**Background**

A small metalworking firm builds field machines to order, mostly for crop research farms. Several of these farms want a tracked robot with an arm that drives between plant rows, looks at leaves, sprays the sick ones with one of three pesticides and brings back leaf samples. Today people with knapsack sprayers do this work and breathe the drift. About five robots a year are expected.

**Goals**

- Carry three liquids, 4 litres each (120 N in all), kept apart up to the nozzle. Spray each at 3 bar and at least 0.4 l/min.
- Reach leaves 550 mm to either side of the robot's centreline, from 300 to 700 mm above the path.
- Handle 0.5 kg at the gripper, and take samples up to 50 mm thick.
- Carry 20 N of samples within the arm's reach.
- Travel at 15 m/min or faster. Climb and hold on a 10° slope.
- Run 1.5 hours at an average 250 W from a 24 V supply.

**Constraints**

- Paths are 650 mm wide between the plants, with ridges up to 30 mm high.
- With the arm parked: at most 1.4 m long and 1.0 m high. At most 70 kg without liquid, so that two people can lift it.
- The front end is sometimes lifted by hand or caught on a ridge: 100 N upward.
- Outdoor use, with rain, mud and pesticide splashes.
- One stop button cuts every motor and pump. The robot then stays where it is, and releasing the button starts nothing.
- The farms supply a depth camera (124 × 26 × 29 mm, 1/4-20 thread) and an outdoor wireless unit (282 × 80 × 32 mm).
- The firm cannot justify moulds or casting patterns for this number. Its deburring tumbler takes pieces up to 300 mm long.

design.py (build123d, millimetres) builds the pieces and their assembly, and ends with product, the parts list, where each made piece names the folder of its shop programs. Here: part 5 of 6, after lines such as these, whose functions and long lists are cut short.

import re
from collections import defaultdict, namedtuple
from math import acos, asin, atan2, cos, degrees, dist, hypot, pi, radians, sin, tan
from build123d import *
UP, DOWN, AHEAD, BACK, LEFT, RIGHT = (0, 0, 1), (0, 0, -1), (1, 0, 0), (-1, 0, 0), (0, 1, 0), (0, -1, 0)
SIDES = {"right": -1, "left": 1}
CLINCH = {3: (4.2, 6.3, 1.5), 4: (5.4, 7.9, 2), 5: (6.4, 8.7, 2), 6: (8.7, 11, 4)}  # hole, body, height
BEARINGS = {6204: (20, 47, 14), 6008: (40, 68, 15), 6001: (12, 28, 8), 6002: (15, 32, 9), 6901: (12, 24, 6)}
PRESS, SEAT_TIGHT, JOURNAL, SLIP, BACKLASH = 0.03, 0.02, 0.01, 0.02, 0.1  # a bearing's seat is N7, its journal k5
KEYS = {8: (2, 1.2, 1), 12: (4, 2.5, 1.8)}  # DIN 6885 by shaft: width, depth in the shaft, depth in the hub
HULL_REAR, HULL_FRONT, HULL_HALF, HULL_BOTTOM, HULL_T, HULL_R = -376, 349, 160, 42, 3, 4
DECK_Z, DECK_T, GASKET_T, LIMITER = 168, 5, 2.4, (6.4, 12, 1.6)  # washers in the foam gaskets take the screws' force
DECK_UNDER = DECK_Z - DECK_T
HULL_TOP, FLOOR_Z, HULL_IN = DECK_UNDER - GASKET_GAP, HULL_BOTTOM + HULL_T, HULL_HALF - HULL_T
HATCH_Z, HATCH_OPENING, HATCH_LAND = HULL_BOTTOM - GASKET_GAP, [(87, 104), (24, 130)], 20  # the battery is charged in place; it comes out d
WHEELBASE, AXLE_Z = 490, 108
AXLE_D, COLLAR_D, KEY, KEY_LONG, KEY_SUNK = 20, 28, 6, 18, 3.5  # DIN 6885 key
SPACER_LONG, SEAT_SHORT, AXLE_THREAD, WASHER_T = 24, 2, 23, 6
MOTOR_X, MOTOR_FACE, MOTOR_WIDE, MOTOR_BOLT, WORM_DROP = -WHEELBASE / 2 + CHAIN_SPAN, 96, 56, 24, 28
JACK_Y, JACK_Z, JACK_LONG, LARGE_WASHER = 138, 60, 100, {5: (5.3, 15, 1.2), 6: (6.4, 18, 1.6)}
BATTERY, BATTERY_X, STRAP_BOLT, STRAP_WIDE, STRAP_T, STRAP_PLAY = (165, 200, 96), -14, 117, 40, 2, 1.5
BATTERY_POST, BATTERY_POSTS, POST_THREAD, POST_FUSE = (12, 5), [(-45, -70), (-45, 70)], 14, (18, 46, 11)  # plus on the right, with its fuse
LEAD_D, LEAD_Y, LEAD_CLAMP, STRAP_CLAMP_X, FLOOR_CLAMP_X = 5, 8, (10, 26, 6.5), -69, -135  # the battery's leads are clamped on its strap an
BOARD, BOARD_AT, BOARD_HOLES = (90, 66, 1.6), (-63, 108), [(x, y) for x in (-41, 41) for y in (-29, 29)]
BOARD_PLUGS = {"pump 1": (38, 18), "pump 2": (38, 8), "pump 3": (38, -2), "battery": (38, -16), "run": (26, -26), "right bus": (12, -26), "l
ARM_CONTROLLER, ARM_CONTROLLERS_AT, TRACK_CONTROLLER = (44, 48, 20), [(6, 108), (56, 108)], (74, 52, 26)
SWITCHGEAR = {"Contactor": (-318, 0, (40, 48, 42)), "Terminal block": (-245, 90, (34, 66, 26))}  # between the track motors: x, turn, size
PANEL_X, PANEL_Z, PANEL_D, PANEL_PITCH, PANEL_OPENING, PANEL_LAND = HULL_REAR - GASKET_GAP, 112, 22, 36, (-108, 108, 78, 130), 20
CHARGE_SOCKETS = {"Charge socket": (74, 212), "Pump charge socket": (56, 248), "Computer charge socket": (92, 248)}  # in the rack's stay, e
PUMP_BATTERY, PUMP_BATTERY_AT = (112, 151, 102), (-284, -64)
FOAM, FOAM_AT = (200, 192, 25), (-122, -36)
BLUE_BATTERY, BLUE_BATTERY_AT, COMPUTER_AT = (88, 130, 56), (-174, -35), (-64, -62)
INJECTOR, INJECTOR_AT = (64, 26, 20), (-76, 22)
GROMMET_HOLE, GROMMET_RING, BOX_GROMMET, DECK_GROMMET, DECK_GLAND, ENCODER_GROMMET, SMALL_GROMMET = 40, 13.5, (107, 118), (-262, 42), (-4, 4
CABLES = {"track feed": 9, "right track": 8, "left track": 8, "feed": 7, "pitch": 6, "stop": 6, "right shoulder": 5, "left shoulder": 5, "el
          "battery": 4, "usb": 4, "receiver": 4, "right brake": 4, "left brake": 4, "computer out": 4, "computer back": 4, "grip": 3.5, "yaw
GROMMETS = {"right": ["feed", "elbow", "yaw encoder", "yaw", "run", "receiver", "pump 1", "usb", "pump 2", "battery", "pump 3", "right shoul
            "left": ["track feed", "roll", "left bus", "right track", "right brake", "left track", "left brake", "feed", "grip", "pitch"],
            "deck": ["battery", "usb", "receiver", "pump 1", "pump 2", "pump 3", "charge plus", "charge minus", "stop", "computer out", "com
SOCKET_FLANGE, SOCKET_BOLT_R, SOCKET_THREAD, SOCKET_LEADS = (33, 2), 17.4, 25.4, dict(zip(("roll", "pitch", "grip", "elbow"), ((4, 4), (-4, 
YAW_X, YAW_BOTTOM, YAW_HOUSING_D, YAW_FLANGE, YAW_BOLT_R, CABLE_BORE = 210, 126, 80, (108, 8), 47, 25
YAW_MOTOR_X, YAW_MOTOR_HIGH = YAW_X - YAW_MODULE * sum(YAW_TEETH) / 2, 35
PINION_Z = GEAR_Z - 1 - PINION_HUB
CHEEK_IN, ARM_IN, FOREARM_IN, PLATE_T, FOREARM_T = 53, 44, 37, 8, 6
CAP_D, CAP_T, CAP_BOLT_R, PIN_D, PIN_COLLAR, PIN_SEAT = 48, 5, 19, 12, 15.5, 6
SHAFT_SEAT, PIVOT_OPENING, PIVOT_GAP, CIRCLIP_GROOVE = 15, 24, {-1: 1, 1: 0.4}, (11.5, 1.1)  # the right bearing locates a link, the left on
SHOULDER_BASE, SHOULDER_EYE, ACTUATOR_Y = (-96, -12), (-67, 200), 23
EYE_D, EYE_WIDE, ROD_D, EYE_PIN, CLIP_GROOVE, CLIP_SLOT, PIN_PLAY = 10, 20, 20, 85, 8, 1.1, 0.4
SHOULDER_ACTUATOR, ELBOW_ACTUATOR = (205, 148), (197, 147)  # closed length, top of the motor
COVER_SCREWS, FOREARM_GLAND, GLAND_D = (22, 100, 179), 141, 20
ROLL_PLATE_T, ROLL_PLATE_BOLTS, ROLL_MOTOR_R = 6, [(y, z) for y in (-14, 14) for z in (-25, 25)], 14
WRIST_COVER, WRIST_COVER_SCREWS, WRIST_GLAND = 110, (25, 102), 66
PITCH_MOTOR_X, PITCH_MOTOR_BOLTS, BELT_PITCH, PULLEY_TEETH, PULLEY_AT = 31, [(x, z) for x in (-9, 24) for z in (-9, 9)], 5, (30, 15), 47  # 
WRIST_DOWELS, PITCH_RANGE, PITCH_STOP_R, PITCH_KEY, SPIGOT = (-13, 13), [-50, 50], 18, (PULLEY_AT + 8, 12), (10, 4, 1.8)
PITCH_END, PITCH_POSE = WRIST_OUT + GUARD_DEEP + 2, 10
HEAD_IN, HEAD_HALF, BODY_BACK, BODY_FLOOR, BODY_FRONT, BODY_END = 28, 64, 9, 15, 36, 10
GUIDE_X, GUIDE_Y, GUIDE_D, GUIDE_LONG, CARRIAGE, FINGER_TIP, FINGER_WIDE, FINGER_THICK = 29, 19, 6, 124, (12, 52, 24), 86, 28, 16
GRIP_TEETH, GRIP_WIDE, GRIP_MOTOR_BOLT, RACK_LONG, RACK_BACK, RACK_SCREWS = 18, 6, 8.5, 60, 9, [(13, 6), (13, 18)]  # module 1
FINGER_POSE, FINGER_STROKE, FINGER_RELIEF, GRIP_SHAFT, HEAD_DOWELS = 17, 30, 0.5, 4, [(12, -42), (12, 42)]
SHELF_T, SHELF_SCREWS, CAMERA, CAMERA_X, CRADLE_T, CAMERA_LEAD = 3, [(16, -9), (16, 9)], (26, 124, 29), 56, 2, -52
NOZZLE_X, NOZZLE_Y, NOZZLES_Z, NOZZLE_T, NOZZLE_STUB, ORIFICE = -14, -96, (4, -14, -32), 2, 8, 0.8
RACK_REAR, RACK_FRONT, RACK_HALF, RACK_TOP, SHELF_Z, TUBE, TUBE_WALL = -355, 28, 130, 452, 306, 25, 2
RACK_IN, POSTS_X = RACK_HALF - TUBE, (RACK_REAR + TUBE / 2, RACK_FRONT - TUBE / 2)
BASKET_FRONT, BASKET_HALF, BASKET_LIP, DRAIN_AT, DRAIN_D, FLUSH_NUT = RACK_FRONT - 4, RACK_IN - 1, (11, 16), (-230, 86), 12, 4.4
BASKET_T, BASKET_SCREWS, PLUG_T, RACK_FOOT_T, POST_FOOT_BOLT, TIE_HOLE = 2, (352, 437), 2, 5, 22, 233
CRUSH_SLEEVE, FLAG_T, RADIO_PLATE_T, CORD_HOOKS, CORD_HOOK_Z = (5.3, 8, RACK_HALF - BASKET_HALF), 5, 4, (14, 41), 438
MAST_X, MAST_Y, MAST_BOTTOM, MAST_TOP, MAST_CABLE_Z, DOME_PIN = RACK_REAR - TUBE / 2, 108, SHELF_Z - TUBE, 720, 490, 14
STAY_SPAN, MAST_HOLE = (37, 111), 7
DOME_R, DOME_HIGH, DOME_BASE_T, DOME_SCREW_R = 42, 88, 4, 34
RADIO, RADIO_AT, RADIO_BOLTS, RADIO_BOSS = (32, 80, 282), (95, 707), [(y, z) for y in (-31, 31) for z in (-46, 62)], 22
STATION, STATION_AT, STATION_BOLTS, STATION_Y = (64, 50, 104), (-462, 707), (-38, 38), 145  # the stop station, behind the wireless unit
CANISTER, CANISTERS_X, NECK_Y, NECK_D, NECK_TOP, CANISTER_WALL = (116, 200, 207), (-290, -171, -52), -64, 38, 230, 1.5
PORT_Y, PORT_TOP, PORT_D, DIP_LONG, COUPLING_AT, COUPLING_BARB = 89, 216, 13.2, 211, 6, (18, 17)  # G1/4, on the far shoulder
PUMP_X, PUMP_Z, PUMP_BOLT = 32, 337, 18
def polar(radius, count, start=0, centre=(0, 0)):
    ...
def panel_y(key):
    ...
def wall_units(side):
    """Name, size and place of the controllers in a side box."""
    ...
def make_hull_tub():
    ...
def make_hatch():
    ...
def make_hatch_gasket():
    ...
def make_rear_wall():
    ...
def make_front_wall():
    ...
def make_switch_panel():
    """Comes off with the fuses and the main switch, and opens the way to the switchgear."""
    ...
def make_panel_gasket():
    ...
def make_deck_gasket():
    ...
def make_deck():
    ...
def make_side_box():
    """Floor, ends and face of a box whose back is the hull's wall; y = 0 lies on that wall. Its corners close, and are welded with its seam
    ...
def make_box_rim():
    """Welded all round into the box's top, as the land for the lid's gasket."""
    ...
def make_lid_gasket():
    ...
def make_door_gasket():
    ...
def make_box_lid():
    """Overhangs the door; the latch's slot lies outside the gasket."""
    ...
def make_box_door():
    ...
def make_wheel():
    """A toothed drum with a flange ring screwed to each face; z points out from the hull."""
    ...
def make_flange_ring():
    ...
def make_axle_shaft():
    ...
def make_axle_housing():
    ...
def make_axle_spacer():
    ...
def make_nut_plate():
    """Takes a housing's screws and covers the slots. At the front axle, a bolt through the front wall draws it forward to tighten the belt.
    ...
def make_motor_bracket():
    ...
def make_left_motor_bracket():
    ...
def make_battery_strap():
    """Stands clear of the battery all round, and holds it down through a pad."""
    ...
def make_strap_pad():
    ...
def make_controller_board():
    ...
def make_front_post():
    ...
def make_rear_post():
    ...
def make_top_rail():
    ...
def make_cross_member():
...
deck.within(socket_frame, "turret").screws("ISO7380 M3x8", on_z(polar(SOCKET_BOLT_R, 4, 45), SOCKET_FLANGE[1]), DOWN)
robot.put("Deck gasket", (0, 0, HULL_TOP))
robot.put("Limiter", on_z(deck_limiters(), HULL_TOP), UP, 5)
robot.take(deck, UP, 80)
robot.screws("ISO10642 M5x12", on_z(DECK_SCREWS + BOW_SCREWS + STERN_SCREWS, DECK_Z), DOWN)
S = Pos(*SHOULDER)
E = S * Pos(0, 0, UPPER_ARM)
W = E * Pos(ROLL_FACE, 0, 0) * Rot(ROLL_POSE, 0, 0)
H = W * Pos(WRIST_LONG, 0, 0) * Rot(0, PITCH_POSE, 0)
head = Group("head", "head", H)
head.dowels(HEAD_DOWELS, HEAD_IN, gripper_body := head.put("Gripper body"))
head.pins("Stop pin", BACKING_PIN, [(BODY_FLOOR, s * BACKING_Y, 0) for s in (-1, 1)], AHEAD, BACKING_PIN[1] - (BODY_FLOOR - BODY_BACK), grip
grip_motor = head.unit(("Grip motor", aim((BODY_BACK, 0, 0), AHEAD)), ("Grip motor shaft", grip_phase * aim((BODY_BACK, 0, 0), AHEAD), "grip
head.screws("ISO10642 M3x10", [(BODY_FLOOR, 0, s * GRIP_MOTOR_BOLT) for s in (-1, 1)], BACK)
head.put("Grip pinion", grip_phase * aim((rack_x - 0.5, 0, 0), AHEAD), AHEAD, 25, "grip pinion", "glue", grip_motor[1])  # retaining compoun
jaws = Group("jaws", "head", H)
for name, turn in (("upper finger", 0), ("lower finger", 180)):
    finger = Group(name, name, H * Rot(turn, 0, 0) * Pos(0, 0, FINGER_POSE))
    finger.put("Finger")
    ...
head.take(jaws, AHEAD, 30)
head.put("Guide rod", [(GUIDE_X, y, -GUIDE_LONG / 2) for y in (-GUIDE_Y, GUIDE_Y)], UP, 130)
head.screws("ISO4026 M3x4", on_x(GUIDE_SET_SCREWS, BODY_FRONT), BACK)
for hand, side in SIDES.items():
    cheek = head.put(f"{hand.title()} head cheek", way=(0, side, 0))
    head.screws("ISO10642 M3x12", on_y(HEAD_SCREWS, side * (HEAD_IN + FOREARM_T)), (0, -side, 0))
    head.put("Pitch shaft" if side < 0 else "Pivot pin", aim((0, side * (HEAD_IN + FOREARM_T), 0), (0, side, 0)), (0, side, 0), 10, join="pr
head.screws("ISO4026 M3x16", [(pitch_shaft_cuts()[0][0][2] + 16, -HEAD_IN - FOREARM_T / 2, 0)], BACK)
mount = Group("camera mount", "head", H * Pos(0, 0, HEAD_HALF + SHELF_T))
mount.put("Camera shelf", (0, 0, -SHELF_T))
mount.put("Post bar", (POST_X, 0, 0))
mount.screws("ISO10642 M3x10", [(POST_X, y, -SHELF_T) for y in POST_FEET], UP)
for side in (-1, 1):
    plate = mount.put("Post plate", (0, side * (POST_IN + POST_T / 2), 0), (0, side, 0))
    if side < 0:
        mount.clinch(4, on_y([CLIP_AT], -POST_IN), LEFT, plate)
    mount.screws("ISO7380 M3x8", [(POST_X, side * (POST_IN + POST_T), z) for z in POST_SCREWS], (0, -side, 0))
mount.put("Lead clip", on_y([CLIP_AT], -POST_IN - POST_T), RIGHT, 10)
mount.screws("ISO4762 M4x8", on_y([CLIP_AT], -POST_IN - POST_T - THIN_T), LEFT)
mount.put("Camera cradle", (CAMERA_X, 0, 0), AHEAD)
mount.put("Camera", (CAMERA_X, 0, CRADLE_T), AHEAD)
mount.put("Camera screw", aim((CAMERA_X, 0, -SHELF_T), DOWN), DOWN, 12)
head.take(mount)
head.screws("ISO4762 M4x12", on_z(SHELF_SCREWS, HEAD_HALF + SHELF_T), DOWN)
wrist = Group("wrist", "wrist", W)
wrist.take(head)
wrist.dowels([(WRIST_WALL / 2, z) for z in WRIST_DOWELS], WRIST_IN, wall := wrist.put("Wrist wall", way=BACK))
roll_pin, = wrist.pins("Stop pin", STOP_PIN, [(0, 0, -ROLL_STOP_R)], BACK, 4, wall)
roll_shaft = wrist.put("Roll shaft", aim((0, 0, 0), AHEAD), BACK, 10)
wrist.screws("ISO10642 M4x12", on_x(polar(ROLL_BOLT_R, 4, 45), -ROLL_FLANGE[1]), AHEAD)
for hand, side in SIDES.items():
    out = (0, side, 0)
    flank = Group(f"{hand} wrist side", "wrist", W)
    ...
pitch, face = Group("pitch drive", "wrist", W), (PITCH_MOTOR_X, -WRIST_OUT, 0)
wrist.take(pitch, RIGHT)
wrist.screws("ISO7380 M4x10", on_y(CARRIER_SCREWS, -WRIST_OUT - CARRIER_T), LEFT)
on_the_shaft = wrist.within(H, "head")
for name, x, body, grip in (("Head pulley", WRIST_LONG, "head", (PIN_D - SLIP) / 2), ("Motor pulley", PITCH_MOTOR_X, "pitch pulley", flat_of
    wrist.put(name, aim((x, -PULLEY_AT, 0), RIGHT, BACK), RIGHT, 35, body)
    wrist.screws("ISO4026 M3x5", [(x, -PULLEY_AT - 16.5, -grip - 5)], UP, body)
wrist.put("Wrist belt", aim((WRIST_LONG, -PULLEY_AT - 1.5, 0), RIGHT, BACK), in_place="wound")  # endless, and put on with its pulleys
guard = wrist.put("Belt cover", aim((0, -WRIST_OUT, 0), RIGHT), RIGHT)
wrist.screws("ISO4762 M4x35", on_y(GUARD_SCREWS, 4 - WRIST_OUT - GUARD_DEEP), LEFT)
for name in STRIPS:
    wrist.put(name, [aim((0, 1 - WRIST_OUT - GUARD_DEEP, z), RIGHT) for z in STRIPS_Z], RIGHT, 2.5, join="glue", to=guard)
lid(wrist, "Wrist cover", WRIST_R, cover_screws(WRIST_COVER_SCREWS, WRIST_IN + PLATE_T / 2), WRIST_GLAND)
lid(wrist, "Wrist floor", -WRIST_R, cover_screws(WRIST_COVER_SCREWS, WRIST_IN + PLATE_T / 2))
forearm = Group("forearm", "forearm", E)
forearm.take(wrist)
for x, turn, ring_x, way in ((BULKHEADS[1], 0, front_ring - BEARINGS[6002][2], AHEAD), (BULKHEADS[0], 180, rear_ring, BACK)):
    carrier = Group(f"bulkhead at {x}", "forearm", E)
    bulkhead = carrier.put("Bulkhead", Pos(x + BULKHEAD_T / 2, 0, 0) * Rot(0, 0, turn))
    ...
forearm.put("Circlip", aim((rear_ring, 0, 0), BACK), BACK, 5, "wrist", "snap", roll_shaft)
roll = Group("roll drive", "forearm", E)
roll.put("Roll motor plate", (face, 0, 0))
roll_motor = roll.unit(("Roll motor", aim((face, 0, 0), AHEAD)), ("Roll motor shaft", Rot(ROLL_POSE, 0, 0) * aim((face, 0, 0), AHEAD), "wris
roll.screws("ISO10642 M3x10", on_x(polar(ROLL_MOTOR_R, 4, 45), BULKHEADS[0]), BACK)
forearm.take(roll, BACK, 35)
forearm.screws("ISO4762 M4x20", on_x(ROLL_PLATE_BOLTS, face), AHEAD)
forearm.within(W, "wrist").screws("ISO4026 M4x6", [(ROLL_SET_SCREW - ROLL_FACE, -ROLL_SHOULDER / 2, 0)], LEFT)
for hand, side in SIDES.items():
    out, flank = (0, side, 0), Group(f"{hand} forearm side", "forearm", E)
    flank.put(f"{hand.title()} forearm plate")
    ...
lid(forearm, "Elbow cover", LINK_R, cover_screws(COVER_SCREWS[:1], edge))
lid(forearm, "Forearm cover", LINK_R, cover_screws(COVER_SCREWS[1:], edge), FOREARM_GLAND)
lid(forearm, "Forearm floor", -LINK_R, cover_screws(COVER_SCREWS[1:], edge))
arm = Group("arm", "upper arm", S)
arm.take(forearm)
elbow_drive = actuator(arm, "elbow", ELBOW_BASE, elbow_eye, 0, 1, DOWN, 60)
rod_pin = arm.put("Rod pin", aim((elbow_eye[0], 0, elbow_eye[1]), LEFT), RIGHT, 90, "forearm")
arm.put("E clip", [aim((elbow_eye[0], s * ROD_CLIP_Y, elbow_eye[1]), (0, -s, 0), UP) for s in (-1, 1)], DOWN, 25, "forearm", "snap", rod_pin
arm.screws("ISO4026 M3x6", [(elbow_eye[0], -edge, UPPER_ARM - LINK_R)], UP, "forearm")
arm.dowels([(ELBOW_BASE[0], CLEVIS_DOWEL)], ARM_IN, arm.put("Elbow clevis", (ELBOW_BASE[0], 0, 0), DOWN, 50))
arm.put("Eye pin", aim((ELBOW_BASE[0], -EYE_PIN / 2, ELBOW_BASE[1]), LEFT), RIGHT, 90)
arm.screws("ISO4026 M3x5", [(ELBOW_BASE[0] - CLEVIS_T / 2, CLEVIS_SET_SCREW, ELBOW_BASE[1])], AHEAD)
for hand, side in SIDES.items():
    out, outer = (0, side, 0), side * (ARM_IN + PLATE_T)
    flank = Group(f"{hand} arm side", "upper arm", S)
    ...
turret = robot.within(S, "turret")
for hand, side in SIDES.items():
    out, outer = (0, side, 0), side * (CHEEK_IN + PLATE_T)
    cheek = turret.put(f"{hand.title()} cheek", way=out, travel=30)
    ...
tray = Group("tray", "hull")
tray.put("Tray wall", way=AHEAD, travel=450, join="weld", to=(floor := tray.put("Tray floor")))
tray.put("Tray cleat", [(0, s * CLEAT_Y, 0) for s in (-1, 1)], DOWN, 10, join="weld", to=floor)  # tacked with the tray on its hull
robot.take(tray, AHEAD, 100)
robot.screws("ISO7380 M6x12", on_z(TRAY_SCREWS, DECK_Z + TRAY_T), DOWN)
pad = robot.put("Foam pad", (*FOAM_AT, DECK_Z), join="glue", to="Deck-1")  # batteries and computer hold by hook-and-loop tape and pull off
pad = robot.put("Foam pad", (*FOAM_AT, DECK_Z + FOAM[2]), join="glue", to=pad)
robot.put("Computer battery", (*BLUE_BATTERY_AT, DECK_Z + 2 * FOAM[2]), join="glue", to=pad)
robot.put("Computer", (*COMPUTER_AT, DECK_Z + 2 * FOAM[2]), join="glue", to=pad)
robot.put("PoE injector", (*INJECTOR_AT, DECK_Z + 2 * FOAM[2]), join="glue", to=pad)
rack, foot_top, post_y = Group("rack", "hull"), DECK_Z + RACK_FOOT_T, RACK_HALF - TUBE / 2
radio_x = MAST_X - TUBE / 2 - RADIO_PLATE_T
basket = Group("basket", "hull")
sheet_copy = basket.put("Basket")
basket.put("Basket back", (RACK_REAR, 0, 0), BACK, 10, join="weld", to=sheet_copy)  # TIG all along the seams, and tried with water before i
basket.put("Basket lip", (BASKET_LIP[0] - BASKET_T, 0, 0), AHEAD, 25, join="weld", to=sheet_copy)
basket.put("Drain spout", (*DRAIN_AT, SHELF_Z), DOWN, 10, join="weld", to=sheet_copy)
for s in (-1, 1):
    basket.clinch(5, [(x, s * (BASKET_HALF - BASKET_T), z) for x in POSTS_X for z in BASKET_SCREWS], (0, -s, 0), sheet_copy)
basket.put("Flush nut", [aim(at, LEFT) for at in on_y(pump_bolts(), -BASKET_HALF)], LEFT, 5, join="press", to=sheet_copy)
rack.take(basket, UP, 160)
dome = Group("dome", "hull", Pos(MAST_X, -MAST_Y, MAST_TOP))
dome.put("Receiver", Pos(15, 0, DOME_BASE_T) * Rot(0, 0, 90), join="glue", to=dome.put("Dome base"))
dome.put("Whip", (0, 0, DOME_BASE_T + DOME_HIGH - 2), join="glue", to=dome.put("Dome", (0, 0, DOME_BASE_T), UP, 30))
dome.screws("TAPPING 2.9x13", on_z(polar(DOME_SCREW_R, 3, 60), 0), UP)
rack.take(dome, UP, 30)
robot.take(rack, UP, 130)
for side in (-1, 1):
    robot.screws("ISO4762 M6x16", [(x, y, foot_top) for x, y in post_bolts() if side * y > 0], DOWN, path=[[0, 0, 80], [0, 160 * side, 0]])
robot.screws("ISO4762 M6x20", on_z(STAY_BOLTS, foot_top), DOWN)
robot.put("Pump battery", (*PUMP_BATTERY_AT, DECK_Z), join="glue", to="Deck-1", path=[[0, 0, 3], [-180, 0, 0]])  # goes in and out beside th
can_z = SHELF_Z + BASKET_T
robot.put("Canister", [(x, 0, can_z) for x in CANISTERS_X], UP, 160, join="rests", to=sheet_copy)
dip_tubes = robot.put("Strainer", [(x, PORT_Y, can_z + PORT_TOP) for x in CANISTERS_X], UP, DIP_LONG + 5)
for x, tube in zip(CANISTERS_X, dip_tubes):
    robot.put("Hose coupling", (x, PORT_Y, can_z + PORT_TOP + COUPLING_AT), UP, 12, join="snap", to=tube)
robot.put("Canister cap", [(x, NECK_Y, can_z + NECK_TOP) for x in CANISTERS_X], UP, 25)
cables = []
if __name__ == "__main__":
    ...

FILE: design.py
    def cable(d, finish, *legs):
        """Each leg is a body, a frame and points in it. Three more numbers on a point give the cable's direction there."""
        stations = [(body, Vector(point(frame, p[:3])), p[3:] and Vector(heading(frame, p[3:]))) for body, frame, points in legs for p in points]
        through = []
        for k, (body, at, way) in enumerate(stations):
            runs = [(b[1] - a[1]).normalized() for a, b in zip(stations[max(k - 1, 0):], stations[max(k - 1, 0) + 1:k + 2])]
            through.append([body, [round(c, 2) for c in at], [round(c, 3) for c in (way or sum(runs, Vector())).normalized()]])
        cables.append({"d": d, "finish": finish, "through": through})

    def fixed(*points):
        return "hull", Location(), points

    def back(leg):
        """The same leg, run the other way."""
        body, frame, points = leg
        return body, frame, [(*p[:3], *minus(p[3:])) for p in points[::-1]]

    def terminal(name, k, way=DOWN):
        """The k-th screw terminal of a unit on the hull's floor."""
        x, turn, (long, wide, high) = SWITCHGEAR[name]
        return *point(Pos(x, 0, FLOOR_Z) * Rot(0, 0, turn), (long / 2 - 4.5, 8 * (k - (wide // 8 - 1) / 2), high - 4)), *way

    def panel_terminal(key, dy, way=BACK, dz=3):
        return PANEL_X - HULL_T + 36, panel_y(key) + dy, PANEL_Z + dz, *way

    def controller_terminal(side, unit, z):
        _, (long, _, high), (x, middle) = wall_units(side)[unit]
        return *on_wall(side, x + long / 2 - 4.5, middle + z, high - 4), 0, side, 0

    def plug(name):
        x, z = (a + b for a, b in zip(BOARD_AT, BOARD_PLUGS[name]))
        return (*on_wall(-1, x + 1, z, 10), *BACK) if name == "usb" else (*on_wall(-1, x, z, 11), *RIGHT)

    def through_grommet(grommet, name, *heights):
        """The places of one cable on the axis of its hole, in running order."""
        way = UP if heights[-1] > heights[0] else DOWN
        return "hull", grommet_frames[grommet], [(*(grommet_holes(grommet)[name] if grommet in GROMMETS else (0, 0)), z, *way) for z in heights]

    def from_box(hand, name, unit=None, z=0):
        """From the board's plug or a controller's terminal, out of a side box into the hull."""
        side = SIDES[hand]
        start, (u, v) = plug(name) if unit is None else controller_terminal(side, unit, z), grommet_holes(hand)[name]
        turn = [(start[0] - 12, -HULL_HALF - 32, start[2], *RIGHT)] * (name == "usb")  # this lead has a right-angled mini-B plug, whose body is not drawn
        arch = (*on_wall(side, (start[0] + BOX_GROMMET[0] + u) / 2, (start[2] + BOX_GROMMET[1] + v) / 2, 62), *AHEAD)
        return fixed(start, *turn, arch), through_grommet(hand, name, *(-10, 13)[::side])

    def backward(legs):
        return [back(leg) for leg in legs[::-1]]

    def channel(side, k):
        """Along the battery's side and over its top, clear of the chain."""
        across, up = 7.5 * (k % 3), 6 * (k // 3)
        return fixed((70, side * (118 + across), 120 + up), (-16, side * (108 + across), 141 + up), (-50, side * (84 - 3 * k), 156), (-88, side * (50 - 6.5 * k), 156))

    def to_the_deck(name, k):
        x, y = (a + b for a, b in zip(DECK_GROMMET, grommet_holes("deck")[name]))
        return *from_box("right", name), channel(-1, k), fixed((-170, y - 52, 138), (x + 20, y - 12, 132)), through_grommet("deck", name, -6, 14)

    def to_the_socket(hand, name, unit, z):
        """A loose turn under the yaw gear, which winds and unwinds with the turret, and then up the spindle."""
        side, (x, y) = SIDES[hand], SOCKET_LEADS[name]
        turn = [(YAW_X + u, side * v, 68 + x + y / 2) for u, v in ((-20, 72), (38, 52), (56, 0), (30, -44), (-16, -42), (-26, -10))]
        cable(CABLES[name], DARK, *from_box(hand, name, unit, z), fixed((130, 108 * side + y, 92 + x), *turn), ("turret", socket_frame, [(x, y, -82, *UP), (x, y, -9, *UP)]))

    def from_the_plug(name):
        x, y = SOCKET_LEADS[name]
        return ("turret", socket_frame, [(x, y, 26, *UP)]), ("turret", S, [(x - 26, y, -32)])

    def up_the_arm(name):
        """Through the shoulder's axis, where the actuators' tubes pass on both sides."""
        x, y = SOCKET_LEADS[name]
        return *from_the_plug(name), ("upper arm", S, [(x - 4, y, 0), (x, y, 45, *UP), (x, y, 255, *UP)])

    # Rails, and what they feed
    #   24 V, 30 A: main battery > 40 A fuse on its post > 30 A fuse in the panel > main switch > contactor > terminal block (6 mm2).
    #   Charging, each battery in place: 29.2 V, 8 A socket > 10 A charge fuse (1.5 mm2) > 30 A fuse > main battery; 14.6 V, 3 A socket > pump battery;
    #     12.6 V, 3 A socket > computer battery. Both 12 V batteries have a 5 A fuse inside, ahead of their terminals.
    #   Stop circuit, 2 A: main switch > control fuse > stop button (NC) > start button (NO) > contactor's coil. One auxiliary contact bridges the start button and
    #     holds the coil, so releasing the stop button starts nothing. The board also halts every drive when the radio's signal or the operator's enable key drops.
    #   Track controller, left box, 2 x 15 A: its own 4 mm2 feed from the terminal block > both track motors (2.5 mm2) with their encoders, and their brakes,
    #     which springs apply whenever the controller lets go of them or loses its supply.
    #   Arm controllers, 2 x 7 A each: terminal block > a 15 A branch fuse for each box > both controllers (2.5 mm2).
    #     Right box: both shoulder actuators; elbow actuator and yaw motor with its encoder. Left box: roll and pitch motors; grip motor.
    #     Each motor's cable also holds the cores of its potentiometer or encoder. The controllers limit each motor's current to its drive's peak.
    #   12 V, 2 A: pump battery > controller board: fuse > relay > three MOSFETs > three pumps. The contactor's other auxiliary contact feeds that relay's coil and the
    #     board's logic, which gives 5 V to the receiver and the serial bus to the controllers.
    #   12 V, 2 A: computer battery > second pole of the main switch > computer and PoE injector. USB runs to the camera and the board, Ethernet through the injector to the wireless unit.
    RED, DARK, PALE, HOSE = "red plastic", "black rubber", "#b9bcbf plastic", "#e6e4da plastic"
    block_terminal = lambda k, way=DOWN: terminal("Terminal block", k, way)  # 0 to 3 are minus, 4 to 7 plus
    for side, finish, reach, end in ((-1, RED, POST_FUSE[1], [(-196, -22, 52), (-244, -27, 72), (-284, -30, 112), (-316, -54, 118), panel_terminal("battery", -5)]),
                                     (1, DARK, BATTERY_POST[0] / 2, [(-176, 9, 54), (-204, 16, 84), (-228, 14, 92), block_terminal(3)])):
        (x, y), lane, top = BATTERY_POSTS[side > 0], side * LEAD_Y, HATCH_Z + strap_top + LEAD_D / 2
        clamped = lambda at, z: [(at + s * LEAD_CLAMP[0] / 2, lane, z, *BACK) for s in (1, -1)]
        bight = [(-108, lane, 140), (-126, lane, 116), (-122, lane, 88), (-110, lane, 64)]  # enough to lower the hatch, and half of what would reach a chain
        cable(LEAD_D, finish, fixed((BATTERY_X + x, y - side * reach, top if side < 0 else HATCH_Z + post_top - 1, 0, -side, 0), *[(BATTERY_X + x, y / 3, top, *RIGHT)] * (side > 0),
                                    *clamped(BATTERY_X + STRAP_CLAMP_X, top), *bight, *clamped(FLOOR_CLAMP_X, FLOOR_Z + LEAD_D / 2), *end))
    for d, start, end in ((5, panel_terminal("battery", 5, AHEAD), panel_terminal("switch", -5)), (3, panel_terminal("switch", 5, AHEAD), panel_terminal("coil", -5)),
                          (5, panel_terminal("charge", -5, AHEAD), panel_terminal("battery", 5))):
        cable(d, RED, fixed(start, (start[0] + 26, (start[1] + end[1]) / 2, PANEL_Z + 12), end))
    cable(5, RED, fixed(panel_terminal("switch", 5, AHEAD), terminal("Contactor", 0)))
    cable(5, RED, fixed(terminal("Contactor", 5, UP), (-286, 17, 100, *AHEAD), block_terminal(7)))
    cable(3, DARK, fixed(terminal("Contactor", 3, UP), (-260, 6, 104, *AHEAD), block_terminal(0)))
    socket = lambda name, dy: (RACK_REAR - RACK_FOOT_T + 36, CHARGE_SOCKETS[name][0] + dy, CHARGE_SOCKETS[name][1], *AHEAD)
    for name, finish, dy, end in (("charge plus", RED, 4, [(-296, 50, 128), panel_terminal("charge", 5)]), ("charge minus", DARK, -4, [(-268, 30, 122), block_terminal(2)])):
        cable(CABLES[name], finish, fixed(socket("Charge socket", dy), (-296, 64 + dy, 212), (-278, 44 + dy, 204)), through_grommet("deck", name, 14, -6), fixed(*end))
    station = (STATION_AT[0], STATION_Y + STATION[1] / 2, STATION_AT[1] - STATION[2] / 2 - 18, *DOWN)
    cable(CABLES["stop"], DARK, fixed(station, (-436, 160, 592), (-390, 142, 540), (-388, 138, 330), (-366, 126, 250), (-316, 112, 226), (-274, 66, 208)), through_grommet("deck", "stop", 14, -6), fixed(fork := (-292, 20, 128), panel_terminal("coil", 5)))
    for k in (1, 2):  # its cores to the coil and the holding contact
        cable(2, DARK, fixed(fork, terminal("Contactor", k)))
    for hand, side in SIDES.items():
        cable(CABLES["feed"], DARK, *from_box(hand, "feed", 1, 20), channel(side, 0), fixed((-124, 32 * side, 150), (-170, 24 * side, 128), fork := (-226, 22 * side, 116), (-300, 84 * side, 136), panel_terminal(f"{hand} feed", 5)))
        cable(3.5, DARK, fixed(fork, block_terminal(1)))  # its second core
        cable(3.5, RED, fixed(block_terminal(6, UP), (-284, 34 * side, 120), (-316, 76 * side, 122), panel_terminal(f"{hand} feed", -5)))
    cable(CABLES["track feed"], DARK, *from_box("left", "track feed", 2, 20), channel(1, 3), fixed((-130, 16, 146), (-180, 10, 116), fork := (-224, 10, 98)))
    for k, finish in ((4, RED), (2, DARK)):  # its two cores
        cable(4, finish, fixed(fork, block_terminal(k)))
    for d, finish, side, units, z in ((CABLES["feed"], DARK, -1, (1, 0), -20), (CABLES["feed"], DARK, 1, (1, 0), -20), (3, PALE, -1, (1, 0), 12), (3, PALE, 1, (1, 0), 12), (3, PALE, 1, (0, 2), 12)):
        start, end = (controller_terminal(side, unit, z) for unit in units)  # 24 V from one arm controller to the other, and the serial bus
        cable(d, finish, fixed(start, on_wall(side, (start[0] + end[0]) / 2, start[2], 48)), back(fixed(end)))
    cable(3, PALE, fixed(plug("right bus"), on_wall(-1, -16, 90, 48)), back(fixed(controller_terminal(-1, 0, -12))))
    cable(CABLES["left bus"], PALE, *from_box("right", "left bus"), fixed((104, -110, 94), (92, 0, 70), (104, 110, 110)), *backward(from_box("left", "left bus", 1, -12)))
    cable(CABLES["run"], DARK, *from_box("right", "run"), channel(-1, 1), fixed((-170, -32, 150), (-286, -28, 140), terminal("Contactor", 4)))
    for k, (hand, side) in enumerate(SIDES.items()):
        name, brake = f"{hand} track", f"{hand} brake"
        cable(CABLES[name], DARK, *from_box("left", name, 2, -4 * side), channel(1, 2 - k), fixed((-150, 14 + 6 * side, 128), (-230, 26 * side, 110), (-306, 33 * side, 98), (MOTOR_X - 183, 48 * side, AXLE_Z - WORM_DROP, 0, side, 0)))
        cable(CABLES[brake], PALE, *from_box("left", brake, 2, -16 - 4 * side), channel(1, 5 - k), fixed((-150, 8 * side, 138), (-268, 50 * side, 134), (MOTOR_X - 160, side * (MOTOR_FACE - MOTOR_WIDE / 2), AXLE_Z - WORM_DROP + 26, *DOWN)))
    cable(CABLES["yaw"], DARK, *from_box("right", "yaw", 1, -4), fixed((100, -80, 140), (YAW_MOTOR_X, -18, 146, *LEFT)))
    cable(CABLES["yaw encoder"], DARK, *from_box("right", "yaw encoder", 1, -12), fixed((96, -84, 136)), through_grommet("yaw encoder", "yaw encoder", -8, 10), fixed((93, -41, DECK_Z + 15), (YAW_MOTOR_X, -24, DECK_Z + 5, *LEFT)))

    def conduit(y):
        """From the gland in the deck to the back of the turret, with a bight for half a turn of yaw."""
        x0, y0 = DECK_GLAND
        return fixed((x0, y0 + y, DECK_Z + 31, *UP), (x0 + 5, y0 + y, 234), (22, y0 + y, 262), (58, 44 + y, 278), (112, 80 + y, 262), (156, 122, 236 + y), (118, 128, 212 + y), (92, 84, 208 + y)), ("turret", S, [(-148, 24 + y, -54)])

    cable(20, DARK, *conduit(0))  # corrugated conduit, drawn smooth
    for hand, side in SIDES.items():
        name, y = f"{hand} shoulder", side * ACTUATOR_Y
        cable(CABLES[name], PALE, *from_box("right", name, 0, -4 * side), fixed((78, -108, 138 + 3 * side), (40, -40, 153), (22, 4, 153), (DECK_GLAND[0] + 10, DECK_GLAND[1] - 6 + 3 * side, 149), (DECK_GLAND[0], DECK_GLAND[1] + 3 * side, DECK_UNDER - 4, *UP)),
              *conduit(3 * side), ("shoulder actuator", S, [(-140, y / 2, -26), (-135, y, 15, 0.13, 0, 1)]))
    for hand, name, unit, z in (("right", "elbow", 1, 4), ("left", "roll", 0, 4), ("left", "pitch", 0, -4), ("left", "grip", 1, 4)):
        to_the_socket(hand, name, unit, z)
    cable(CABLES["elbow"], DARK, *from_the_plug("elbow"), ("upper arm", S, [(14, 0, -12), (25, 0, 21, 1, 0, 0.5), (52, 0, 25, *AHEAD)]), ("elbow actuator", S, [(80, 0, 58, *UP), (80, 0, 86, *UP)]))
    cable(12, DARK, ("upper arm", S, [(24, 0, 22, *AHEAD), (42, 0, 22, *AHEAD)]), ("elbow actuator", S, [(80, 0, 62, *UP), (80, 0, 86, *UP)]))  # its conduit
    cable(CABLES["roll"], PALE, *up_the_arm("roll"), ("forearm", E, [(30, 0, 0, *AHEAD), (60, 0, 0, *AHEAD)]))
    over_the_roll_motor = lambda y: ("forearm", E, [(35, 3 * y, 20), (110, 3 * y, 22, *AHEAD), (127, 2 * y, 22, *AHEAD), (FOREARM_GLAND, y, 38, *UP), (FOREARM_GLAND, y, 72, *UP), (153, y, 108), (178, y, 137), (212, y, 147, *AHEAD)])
    cable(CABLES["pitch"], PALE, *up_the_arm("pitch"), over_the_roll_motor(-2.5),
          ("wrist", W, [(50, 4, 132), (WRIST_GLAND, 0, 95, *DOWN), (WRIST_GLAND, 0, 26, *DOWN), (80, -2, 8), (98, -14, 3, *RIGHT)]))
    cable(CABLES["grip"], DARK, *up_the_arm("grip"), over_the_roll_motor(2.5), ("wrist", W, [(50, 12, 134), (91, 6, 98), (122, 2, 62), (128, 2, 36)]),
          ("head", H, [(-66, 0, 14), (-56, 0, 0, *AHEAD)]))
    cable(20, DARK, ("forearm", E, [(FOREARM_GLAND, 0, 70, *UP), (153, 0, 108), (178, 0, 137), (212, 0, 147, *AHEAD)]), ("wrist", W, [(50, 12, 134), (91, 6, 98), (122, 2, 62)]))  # corrugated conduit, drawn smooth
    for k, x in enumerate(CANISTERS_X):
        name = f"pump {k + 1}"
        cable(CABLES[name], RED, *to_the_deck(name, 2 + k),
              fixed((-264 + 6 * k, 32, 250), ((x - 262) / 2, 0, 290), (x - 5, -90, 294), (x + 2, -140, 322), fork := (x + 12, -140, 378), (x + PUMP_X - 9, -BASKET_HALF - 18, PUMP_Z + 28, *DOWN)))
        cable(2, DARK, fixed(fork, (x + PUMP_X, -130, 384), (x + PUMP_X + 9, -BASKET_HALF - 18, PUMP_Z + 28, *DOWN)))  # its second core
    plus_post, minus_post = ((PUMP_BATTERY_AT[0] - 29, PUMP_BATTERY_AT[1] + y, DECK_Z + PUMP_BATTERY[2] + 3, *BACK) for y in (50, -50))
    cable(CABLES["battery"], RED, *to_the_deck("battery", 5), fixed((-266, 38, 250), fork := (-284, 2, 284), plus_post))
    cable(3, DARK, fixed(fork, (-288, -80, 279), minus_post))  # its second core
    foam_top = DECK_Z + 2 * FOAM[2]
    cable(3, RED, fixed(socket("Pump charge socket", 4), (-302, 48, 256), (-294, 20, 276), (-298, -8, 277), plus_post))
    cable(3, DARK, fixed(socket("Pump charge socket", -4), (-308, 40, 258), (-302, 18, 274), (-302, -40, 274), (-300, -98, 275), minus_post))
    for dy, finish in ((4, RED), (-4, DARK)):
        cable(3, finish, fixed(socket("Computer charge socket", dy), (-284, 80 + dy, 256), (-220 + dy, 66 + dy, 264), (BLUE_BATTERY_AT[0] - 24 + dy, BLUE_BATTERY_AT[1] + BLUE_BATTERY[1] / 2, foam_top + 46, *RIGHT)))
    port = lambda y, z=12: (COMPUTER_AT[0] + 40, COMPUTER_AT[1] + y, foam_top + z, *BACK)
    cable(CABLES["usb"], DARK, *to_the_deck("usb", 6), fixed((-232, 62, 222), (-130, 52, 228), (-44, 46, 228), (-6, 10, 230), (2, -28, 232), port(18)))
    cable(CABLES["receiver"], PALE, *to_the_deck("receiver", 7),
          fixed((-272, 44, 250), (-300, -10, 294), (-314, -96, 294), (-312, -142, 322), (-340, -141, 356), (-378, -138, 375), (-391, -137, 411), (-366, -138, 458), (-338, -122, 478), (MAST_X + TUBE / 2, -MAST_Y, MAST_CABLE_Z, *BACK),
                (MAST_X, -MAST_Y, MAST_CABLE_Z + 16, *UP), (MAST_X, -MAST_Y, MAST_TOP + 4, *UP), (MAST_X + 9, -MAST_Y, MAST_TOP + 18, 1, 0, 0)))
    cable(1.8, DARK, ("hull", dome.frame, [(15, 0, DOME_BASE_T + 14, *UP), (0, 0, DOME_BASE_T + DOME_HIGH - 2, *UP)]))
    injector = lambda end, y, way: (INJECTOR_AT[0] + end * INJECTOR[0] / 2, INJECTOR_AT[1] + y, foam_top + INJECTOR[2] / 2, *way)
    cable(CABLES["computer out"], RED, fixed((BLUE_BATTERY_AT[0] + 44, -6, foam_top + 28, *AHEAD), (-116, 14, 250), (-138, 42, 248), (-216, 50, 238), (-246, 40, 208)), through_grommet("deck", "computer out", 14, -6),
          fixed((-292, -6, 136), panel_terminal("switch", -4, BACK, -5)))
    cable(CABLES["computer back"], DARK, fixed(panel_terminal("switch", 4, AHEAD, -5), (-290, 4, 130)), through_grommet("deck", "computer back", -6, 14),
          fixed((-238, 52, 214), (-210, 54, 232), fork := (-136, 48, 238), (-40, 44, 246), (6, -20, 242), (14, -80, 234), port(-41)))
    cable(3, DARK, fixed(fork, injector(-1, 7, AHEAD)))
    cable(5, "#55575a plastic", fixed(injector(1, 0, AHEAD), (-12, 8, 234), (-4, -16, 234), port(37)))
    cable(5, "#55575a plastic", fixed((radio_x - RADIO_BOSS - 16, RADIO_AT[0] - 10, RADIO_AT[1] - RADIO[2] / 2, *DOWN), (-418, 84, 440), (-404, 48, 290), (-360, 24, 232, *AHEAD), (-296, 36, 236), (-230, 68, 244), (-150, 60, 256), (-122, 30, 240), injector(-1, -6, AHEAD)))
    # The camera's lead hangs free beside the arm, and a coil on the deck pays out its slack; it is drawn as following the links
    hanging = {"wrist": [(610, -50, 432)], "forearm": [(565, -45, 420), (475, -35, 410)], "upper arm": [(412, -20, 366), (377, -20, 330)], "turret": [(346, -52, 250), (322, -76, 230), (274, -82, 222), (216, -86, 213)]}
    coil = [(x, y, DECK_Z + 20 - 1.5 * k) for k, (x, y) in enumerate((polar(30, 6, 120, (22, -44)) * 2)[::-1][2:])]
    cable(4.5, DARK, ("head", H, [(CAMERA_X, CAMERA_LEAD, HEAD_HALF + SHELF_T + CRADLE_T + 1, *DOWN), (58, -60, 0), (46, -58, -70)]), *[(body, Location(), points) for body, points in hanging.items()],
          fixed((153, -82, 232), (86, -72, 244), (48, -72, 216), *coil, (14, -14, 200), (16, -48, 226), port(1)))

    # Three separate spray lines: canister > strainer and dip tube > coupling > under the basket > pump > hose, up through the arm > valve and nozzle
    flows = []
    cable(11, HOSE, fixed((*DRAIN_AT, SHELF_Z - 12, *DOWN), (*DRAIN_AT, SHELF_Z - 28, *DOWN), (-256, 110, 244), (-330, 138, 214), (-388, 150, 186), (-398, 152, 90, *DOWN)))  # the basket drains to the ground behind the hull

    for k, x in enumerate(CANISTERS_X):
        barb_y, barb_z, lane = -BASKET_HALF - 40, PUMP_Z - 27, 7 * (k - 1)
        outlet = (x, PORT_Y + COUPLING_BARB[0], can_z + PORT_TOP + COUPLING_AT + COUPLING_BARB[1])
        cable(6, HOSE, fixed((*outlet, *LEFT), (x, 130, 528), (x, 140, 470, *DOWN), (x, 138, 340, *DOWN), (x, 104, SHELF_Z - 8, *RIGHT), (x - 14, -104, SHELF_Z - 8, *RIGHT), (x - 18, -148, barb_z - 4),
                             (x, barb_y - 25, barb_z + 6, *AHEAD), (x + PUMP_X - 7, barb_y, barb_z, *LEFT)))
        flows += [{"of": "water", "in": [x, NECK_Y, can_z + NECK_TOP - 5], "out": [outlet[0], outlet[1] - 2, outlet[2]], "bore": 2.5},
                  {"of": "water", "bar": 3, "in": [x + PUMP_X - 7, barb_y + 2, barb_z], "out": [x + PUMP_X + 7, barb_y + 2, barb_z], "bore": 2},
                  {"of": "water", "bar": 3, "in": point(H, (NOZZLE_X - 18, NOZZLE_Y, NOZZLES_Z[k])), "out": point(H, (NOZZLE_X + NOZZLE_T + 10, NOZZLE_Y, NOZZLES_Z[k]))}]
        over_the_canisters = [(-116 + lane, -141, 455), (-111 + lane, -105, 522), (-106 + lane, -44 - lane, 538), (-62, -2 - lane, 534, *AHEAD), (-4, 2 - lane, 524), (30, 2 - lane, 480), (48, -lane, 410), (68, -8 - lane, 330)]
        run = [[(-278, -166, 300), (-303, -166, 268), (-286, -166, 244), (-238, -170, 274), (-180, -166, 354), *over_the_canisters], [(-118, -170, 335), *over_the_canisters],
               [(8, -160, 318), (50, -148, 338), (76, -116, 360), (78, -72, 354), (72, -30, 310)]][k]
        slack = [(x, y, DECK_Z + z + lane) for x, y, z in ((74, -6, 82), (60, 34, 24), (68, 88, 11), (110, 126, 11), (144, 100, 11), (122, 48, 15), (108, 6, 30))]  # a loose turn on the deck, for half a turn of yaw
        window = [(64, 4), (77, 16), (66, 15)][k]
        sag = [[(118, -68, -28), (140, -76, -76), (180, -83, -108), (239, -89, -110), (274, -93, -86)], [(126, -62, 12), (147, -72, -22), (156, -78, -86), (187, -85, -123), (233, -91, -128), (270, -95, -100)],
               [(112, -66, 6), (138, -78, -30), (150, -85, -88), (184, -92, -128), (234, -97, -134), (274, -100, -108)]][k]
        cable(6, HOSE, fixed((x + PUMP_X + 7, barb_y, barb_z, *RIGHT), *run, *slack),
              ("turret", S, [(-105, -28 - lane, -68, 1, 0, -0.2), (-52, -28 - lane, -68, *AHEAD), (-24, -26 - lane, -40)]), ("upper arm", S, [(13, -22 - lane, -12), (14, -21 - lane, 14), (2, -20 - lane, 45, *UP), (2, -18 - lane, 255, *UP)]),
              ("forearm", E, [(window[0] - 34, -18 - lane / 2, window[1] - 3, 1, 0, 0.2), (window[0], -40, window[1], 0.3, -1, 0), *sag]),
              ("head", H, [(-64, NOZZLE_Y, NOZZLES_Z[k] - 22), (NOZZLE_X - 20, NOZZLE_Y, NOZZLES_Z[k], *AHEAD)]))
    for y, rear, front in zip((22, 33), CORD_HOOKS, (-18, 22)):  # elastic cords through the canisters' handles, hooked in the basket and under the front cross member
        cable(7, "#b5b832 plastic", fixed((RACK_REAR + 1, rear, CORD_HOOK_Z, *BACK), (RACK_REAR - 14, rear, RACK_TOP + 4, *UP), (-354, y, 502), (-312, y, 523, *AHEAD), (-170, y, 520, *AHEAD), (-30, y, 523, *AHEAD),
                                          (13, (y + front) / 2, 499), (26, front, 420), (RACK_FRONT + 7, front, SHELF_Z - TUBE + 3, *DOWN), (POSTS_X[1], front, SHELF_Z - TUBE - 4, *BACK)))

    def copies(name, piece):
        return [place * piece for place in places[name]]

    assembly = Compound(children=[
        *copies("Hull tub", make_hull_tub()),  # Hull tub
        *copies("Rear wall", make_rear_wall()),  # Rear wall
        *copies("Front wall", make_front_wall()),  # Front wall
        *copies("Side box", make_side_box()),  # Side box
        *copies("Box rim", make_box_rim()),  # Box rim
        *copies("Blanking plug", make_blanking_plug()),  # Blanking plug
        *copies("Lid gasket", make_lid_gasket()),  # Lid gasket
        *copies("Door gasket", make_door_gasket()),  # Door gasket
        *copies("Hinge leaf", make_hinge_leaf()),  # Hinge leaf
        *copies("Hinge wings", make_hinge_wings()),  # Hinge wings
        *copies("Standoff", make_ring(3, CLINCH[3][0], 8)),  # Standoff
        *copies("Right grommet", make_grommet("right", HULL_T)),  # Right grommet
        *copies("Arm controller", make_cased_unit(ARM_CONTROLLER, fins=True)),  # Arm controller
        *copies("Controller board", make_controller_board()),  # Controller board
        *copies("Box lid", make_box_lid()),  # Box lid
        *copies("Box door", make_box_door()),  # Box door
        *copies("Latch", make_latch()),  # Latch
        *copies("Latch hook", make_latch_hook()),  # Latch hook
        *copies("Latch ring", make_latch_ring()),  # Latch ring
        *copies("Left grommet", make_grommet("left", HULL_T)),  # Left grommet
        *copies("Track controller", make_cased_unit(TRACK_CONTROLLER, fins=True)),  # Track controller
        *copies("Contactor", make_cased_unit(SWITCHGEAR["Contactor"][2])),  # Contactor
        *copies("Terminal block", make_cased_unit(SWITCHGEAR["Terminal block"][2])),  # Terminal block
        *copies("Switch panel", make_switch_panel()),  # Switch panel
        *copies("Panel gasket", make_panel_gasket()),  # Panel gasket
        *copies("Branch fuse", make_panel_part("fuse")),  # Branch fuse
        *copies("Control fuse", make_panel_part("fuse")),  # Control fuse
        *copies("Charge fuse", make_panel_part("fuse")),  # Charge fuse
        *copies("Fuse holder", make_panel_part("fuse")),  # Fuse holder
        *copies("Panel nut", make_nut(PANEL_D, 27, 4)),  # Panel nut
        *copies("Main switch", make_panel_part("switch")),  # Main switch
        *copies("Stop button", make_stop_station()),  # Stop button
        *copies("Charge socket", make_panel_part("socket")),  # Charge socket
        *copies("Pump charge socket", make_panel_part("socket")),  # Pump charge socket
        *copies("Computer charge socket", make_panel_part("socket")),  # Computer charge socket
        *copies("Axle housing", make_axle_housing()),  # Axle housing
        *copies("Outer ring of 6204 bearing", make_bearing_ring(6204, inner=False)),  # Outer ring of 6204 bearing
        *copies("Inner ring of 6204 bearing", make_bearing_ring(6204, inner=True)),  # Inner ring of 6204 bearing
        *copies("Axle spacer", make_axle_spacer()),  # Axle spacer
        *copies("Shaft seal", make_ring(COLLAR_D, BEARINGS[6204][1], 7)),  # Shaft seal
        *copies("Axle shaft", make_axle_shaft()),  # Axle shaft
        *copies("Key", make_key(KEY, KEY_LONG)),  # Key
        *copies("Nut plate", make_nut_plate()),  # Nut plate
        *copies("Axle sprocket", make_axle_sprocket()),  # Axle sprocket
        *copies("Axle washer", make_ring(13, 30, WASHER_T)),  # Axle washer
        *copies("Axle nut", make_nut(12, 18, 10.8, 3.6)),  # Axle nut
        *copies("Wheel", make_wheel()),  # Wheel
        *copies("Motor bracket", make_motor_bracket()),  # Motor bracket
        *copies("Left motor bracket", make_left_motor_bracket()),  # Left motor bracket
        *copies("Large washer M6", make_ring(*LARGE_WASHER[6])),  # Large washer M6
        *copies("Jack nut", make_nut(6, 10, 5.2)),  # Jack nut
        *copies("Track motor", make_track_motor()),  # Track motor
        *copies("Track motor shaft", make_motor_shaft(12, -MOTOR_WIDE, 27, key=16)),  # Track motor shaft
        *copies("Motor sprocket", make_motor_sprocket()),  # Motor sprocket
        *copies("Chain", make_chain()),  # Chain
        *copies("Track", make_track()),  # Track
        *copies("Flange ring", make_flange_ring()),  # Flange ring
        *copies("Hatch", make_hatch()),  # Hatch
        *copies("Hatch gasket", make_hatch_gasket()),  # Hatch gasket
        *copies("Limiter", make_ring(*LIMITER)),  # Limiter
        *copies("Main battery", make_battery(BATTERY, 4, BATTERY_POSTS, POST_THREAD)),  # Main battery
        *copies("Post fuse", make_post_fuse()),  # Post fuse
        *copies("Lead clamp", make_lead_clamp()),  # Lead clamp
        *copies("Battery strap", make_battery_strap()),  # Battery strap
        *copies("Strap pad", make_strap_pad()),  # Strap pad
        *copies("Deck", make_deck()),  # Deck
        *copies("Deck grommet", make_grommet("deck", DECK_T)),  # Deck grommet
        *copies("Encoder grommet", make_grommet("yaw encoder", DECK_T)),  # Encoder grommet
        *copies("Deck gland", make_gland()),  # Deck gland
        *copies("Gland nut", make_nut(GLAND_D, 26, 5)),  # Gland nut
        *copies("Yaw housing", make_yaw_housing()),  # Yaw housing
        *copies("Outer ring of 6008 bearing", make_bearing_ring(6008, inner=False)),  # Outer ring of 6008 bearing
        *copies("Inner ring of 6008 bearing", make_bearing_ring(6008, inner=True)),  # Inner ring of 6008 bearing
        *copies("Yaw spacer", make_yaw_spacer()),  # Yaw spacer
        *copies("Yaw spindle", make_yaw_spindle()),  # Yaw spindle
        *copies("Yaw motor", make_yaw_motor()),  # Yaw motor
        *copies("Yaw motor shaft", make_motor_shaft(8, 0, DECK_UNDER - PINION_Z, key=16, stub=15)),  # Yaw motor shaft
        *copies("Yaw encoder", make_yaw_encoder()),  # Yaw encoder
        *copies("Yaw pinion", make_yaw_pinion()),  # Yaw pinion
        *copies("Yaw gear", make_yaw_gear()),  # Yaw gear
        *copies("Stop ring", make_stop_ring()),  # Stop ring
        *copies("Stop post", make_stop_post()),  # Stop post
        *copies("Turret foot", make_turret_foot()),  # Turret foot
        *copies("Arm socket", make_arm_socket()),  # Arm socket
        *copies("Arm plug", make_arm_plug()),  # Arm plug
        *copies("Deck gasket", make_deck_gasket()),  # Deck gasket
        *copies("Gripper body", make_gripper_body()),  # Gripper body
        *copies("Grip motor", make_round_motor(25, 25, 60, 7, GRIP_SHAFT, polar(GRIP_MOTOR_BOLT, 2, 90))),  # Grip motor
        *copies("Grip motor shaft", make_motor_shaft(GRIP_SHAFT, -11, 13.5, flat=9)),  # Grip motor shaft
        *copies("Grip pinion", make_grip_pinion()),  # Grip pinion
        *copies("Finger", make_finger()),  # Finger
        *copies("Finger rack", make_finger_rack()),  # Finger rack
        *copies("Guide rod", make_dowel(GUIDE_D - SLIP / 2, GUIDE_LONG)),  # Guide rod
        *copies("Right head cheek", make_right_head_cheek()),  # Right head cheek
        *copies("Pitch shaft", make_pitch_shaft()),  # Pitch shaft
        *copies("Left head cheek", make_left_head_cheek()),  # Left head cheek
        *copies("Pivot pin", make_pivot_pin()),  # Pivot pin
        *copies("Camera shelf", make_camera_shelf()),  # Camera shelf
        *copies("Post bar", make_post_bar()),  # Post bar
        *copies("Post plate", make_post_plate()),  # Post plate
        *copies("Lead clip", make_lead_clip()),  # Lead clip
        *copies("Camera cradle", make_camera_cradle()),  # Camera cradle
        *copies("Camera", make_camera()),  # Camera
        *copies("Camera screw", make_screw("tripod", 6.35, 10)),  # Camera screw
        *copies("Wrist wall", make_wrist_wall()),  # Wrist wall
        *copies("Roll shaft", make_roll_shaft()),  # Roll shaft
        *copies("Roll spacer", make_roll_spacer()),  # Roll spacer
        *copies("Right wrist plate", make_right_wrist_plate()),  # Right wrist plate
        *copies("Outer ring of 6901 bearing", make_bearing_ring(6901, inner=False)),  # Outer ring of 6901 bearing
        *copies("Inner ring of 6901 bearing", make_bearing_ring(6901, inner=True)),  # Inner ring of 6901 bearing
        *copies("Left wrist plate", make_left_wrist_plate()),  # Left wrist plate
        *copies("Pitch motor plate", make_pitch_motor_plate()),  # Pitch motor plate
        *copies("Pitch motor", make_pitch_motor()),  # Pitch motor
        *copies("Pitch motor shaft", make_motor_shaft(6, -19, 24, flat=12)),  # Pitch motor shaft
        *copies("Head pulley", make_pulley(PULLEY_TEETH[0], PIN_D, 180 - PITCH_POSE)),  # Head pulley
        *copies("Pulley spacer", make_pulley_spacer()),  # Pulley spacer
        *copies("Pulley key", make_key(KEYS[PIN_D][0], PITCH_KEY[1])),  # Pulley key
        *copies("Motor pulley", make_pulley(PULLEY_TEETH[1], 6)),  # Motor pulley
        *copies("Wrist belt", make_wrist_belt()),  # Wrist belt
        *copies("Belt cover", make_belt_cover()),  # Belt cover
        *copies("Rub strip", make_rub_strip()),  # Rub strip
        *copies("Short rub strip", make_short_rub_strip()),  # Short rub strip
        *copies("Nozzle bracket", make_nozzle_bracket()),  # Nozzle bracket
        *copies("Large washer M5", make_ring(*LARGE_WASHER[5])),  # Large washer M5
        *copies("Nozzle seal", make_ring(4, 9, 2.4)),  # Nozzle seal
        *copies("Nozzle body", make_nozzle_body()),  # Nozzle body
        *copies("Nozzle tip", make_nozzle_tip()),  # Nozzle tip
        *copies("Wrist cover", make_wrist_cover()),  # Wrist cover
        *copies("Gland", make_gland()),  # Gland
        *copies("Wrist floor", make_wrist_floor()),  # Wrist floor
        *copies("Bulkhead", make_bulkhead()),  # Bulkhead
        *copies("Outer ring of 6002 bearing", make_bearing_ring(6002, inner=False)),  # Outer ring of 6002 bearing
        *copies("Inner ring of 6002 bearing", make_bearing_ring(6002, inner=True)),  # Inner ring of 6002 bearing
        *copies("Circlip", make_clip(14.3, 19, 1, 3)),  # Circlip
        *copies("Roll motor plate", make_roll_motor_plate()),  # Roll motor plate
        *copies("Roll motor", make_round_motor(36, 44, 86, 18, 8, polar(ROLL_MOTOR_R, 4, 45))),  # Roll motor
        *copies("Roll motor shaft", make_motor_shaft(8, -11, 31, key=16)),  # Roll motor shaft
        *copies("Right forearm plate", make_right_forearm_plate()),  # Right forearm plate
        *copies("Left forearm plate", make_left_forearm_plate()),  # Left forearm plate
        *copies("Elbow cover", make_elbow_cover()),  # Elbow cover
        *copies("Forearm cover", make_forearm_cover()),  # Forearm cover
        *copies("Forearm floor", make_forearm_floor()),  # Forearm floor
        *copies("Elbow actuator", make_actuator(*ELBOW_ACTUATOR, plug=True)),  # Elbow actuator
        *copies("Elbow rod", make_actuator_rod(ELBOW_ACTUATOR[0])),  # Elbow rod
        *copies("Long spacer", make_long_spacer()),  # Long spacer
        *copies("Eye pin", make_dowel(EYE_D, EYE_PIN)),  # Eye pin
        *copies("Rod pin", make_rod_pin()),  # Rod pin

        *copies("Elbow clevis", make_elbow_clevis()),  # Elbow clevis
        *copies("Right arm plate", make_right_arm_plate()),  # Right arm plate
        *copies("Outer ring of 6001 bearing", make_bearing_ring(6001, inner=False)),  # Outer ring of 6001 bearing
        *copies("Inner ring of 6001 bearing", make_bearing_ring(6001, inner=True)),  # Inner ring of 6001 bearing
        *copies("Pivot cap", make_pivot_cap()),  # Pivot cap
        *copies("Right elbow pin", make_right_elbow_pin()),  # Right elbow pin
        *copies("Left elbow pin", make_left_elbow_pin()),  # Left elbow pin
        *copies("Right shoulder pin", make_right_shoulder_pin()),  # Right shoulder pin
        *copies("Left shoulder pin", make_left_shoulder_pin()),  # Left shoulder pin
        *copies("Pivot circlip", make_clip(CIRCLIP_GROOVE[0], 15.5, 1, 3)),  # Pivot circlip
        *copies("Arm tie", make_arm_tie()),  # Arm tie
        *copies("Middle lug", make_middle_lug()),  # Middle lug
        *copies("Left arm plate", make_left_arm_plate()),  # Left arm plate
        *copies("Right cheek", make_right_cheek()),  # Right cheek
        *copies("Turret bar", make_turret_bar()),  # Turret bar
        *copies("Left cheek", make_left_cheek()),  # Left cheek
        *copies("Shoulder actuator", make_actuator(*SHOULDER_ACTUATOR)),  # Shoulder actuator
        *copies("Shoulder rod", make_actuator_rod(SHOULDER_ACTUATOR[0])),  # Shoulder rod
        *copies("Turret spacer", make_turret_spacer()),  # Turret spacer
        *copies("Turret pin", make_clevis_pin(2 * (CHEEK_IN + PLATE_T))),  # Turret pin
        *copies("E clip", make_clip(CLIP_GROOVE, 16, 1, 6.9)),  # E clip
        *copies("Lug spacer", make_lug_spacer()),  # Lug spacer
        *copies("Short spacer", make_short_spacer()),  # Short spacer
        *copies("Lug pin", make_clevis_pin(2 * (ARM_IN + PLATE_T))),  # Lug pin
        *copies("Tray floor", make_tray_floor()),  # Tray floor
        *copies("Tray wall", make_tray_wall()),  # Tray wall
        *copies("Tray cleat", make_tray_cleat()),  # Tray cleat
        *copies("Pump battery", make_battery(PUMP_BATTERY, 4, [(-35, -50), (-35, 50)])),  # Pump battery
        *copies("Foam pad", make_foam_pad()),  # Foam pad
        *copies("Computer battery", make_battery(BLUE_BATTERY, 7)),  # Computer battery
        *copies("Computer", make_computer()),  # Computer
        *copies("PoE injector", make_battery(INJECTOR, 2)),  # PoE injector
        *copies("Stay foot", make_stay_foot()),  # Stay foot
        *copies("Rack stay", make_rack_stay()),  # Rack stay
        *copies("Cross member", make_cross_member()),  # Cross member
        *copies("Rear post", make_rear_post()),  # Rear post
        *copies("Mast", make_mast()),  # Mast
        *copies("Top rail", make_top_rail()),  # Top rail
        *copies("Front post", make_front_post()),  # Front post
        *copies("Post foot", make_post_foot()),  # Post foot
        *copies("Corner plate", make_corner_plate()),  # Corner plate
        *copies("Flag plate", make_flag_plate()),  # Flag plate
        *copies("Radio plate", make_radio_plate()),  # Radio plate
        *copies("Tube plug", make_tube_plug()),  # Tube plug
        *copies("Mast plug", make_mast_plug()),  # Mast plug
        *copies("Mast grommet", make_ring(CABLES["receiver"], MAST_HOLE + 0.3, 5)),  # Mast grommet
        *copies("Basket", make_basket()),  # Basket
        *copies("Basket back", make_basket_back()),  # Basket back
        *copies("Basket lip", make_basket_lip()),  # Basket lip
        *copies("Flush nut", make_ring(3, FLUSH_NUT, BASKET_T)),  # Flush nut
        *copies("Drain spout", make_drain_spout()),  # Drain spout
        *copies("Crush sleeve", make_ring(*CRUSH_SLEEVE)),  # Crush sleeve
        *copies("Pump", make_pump()),  # Pump
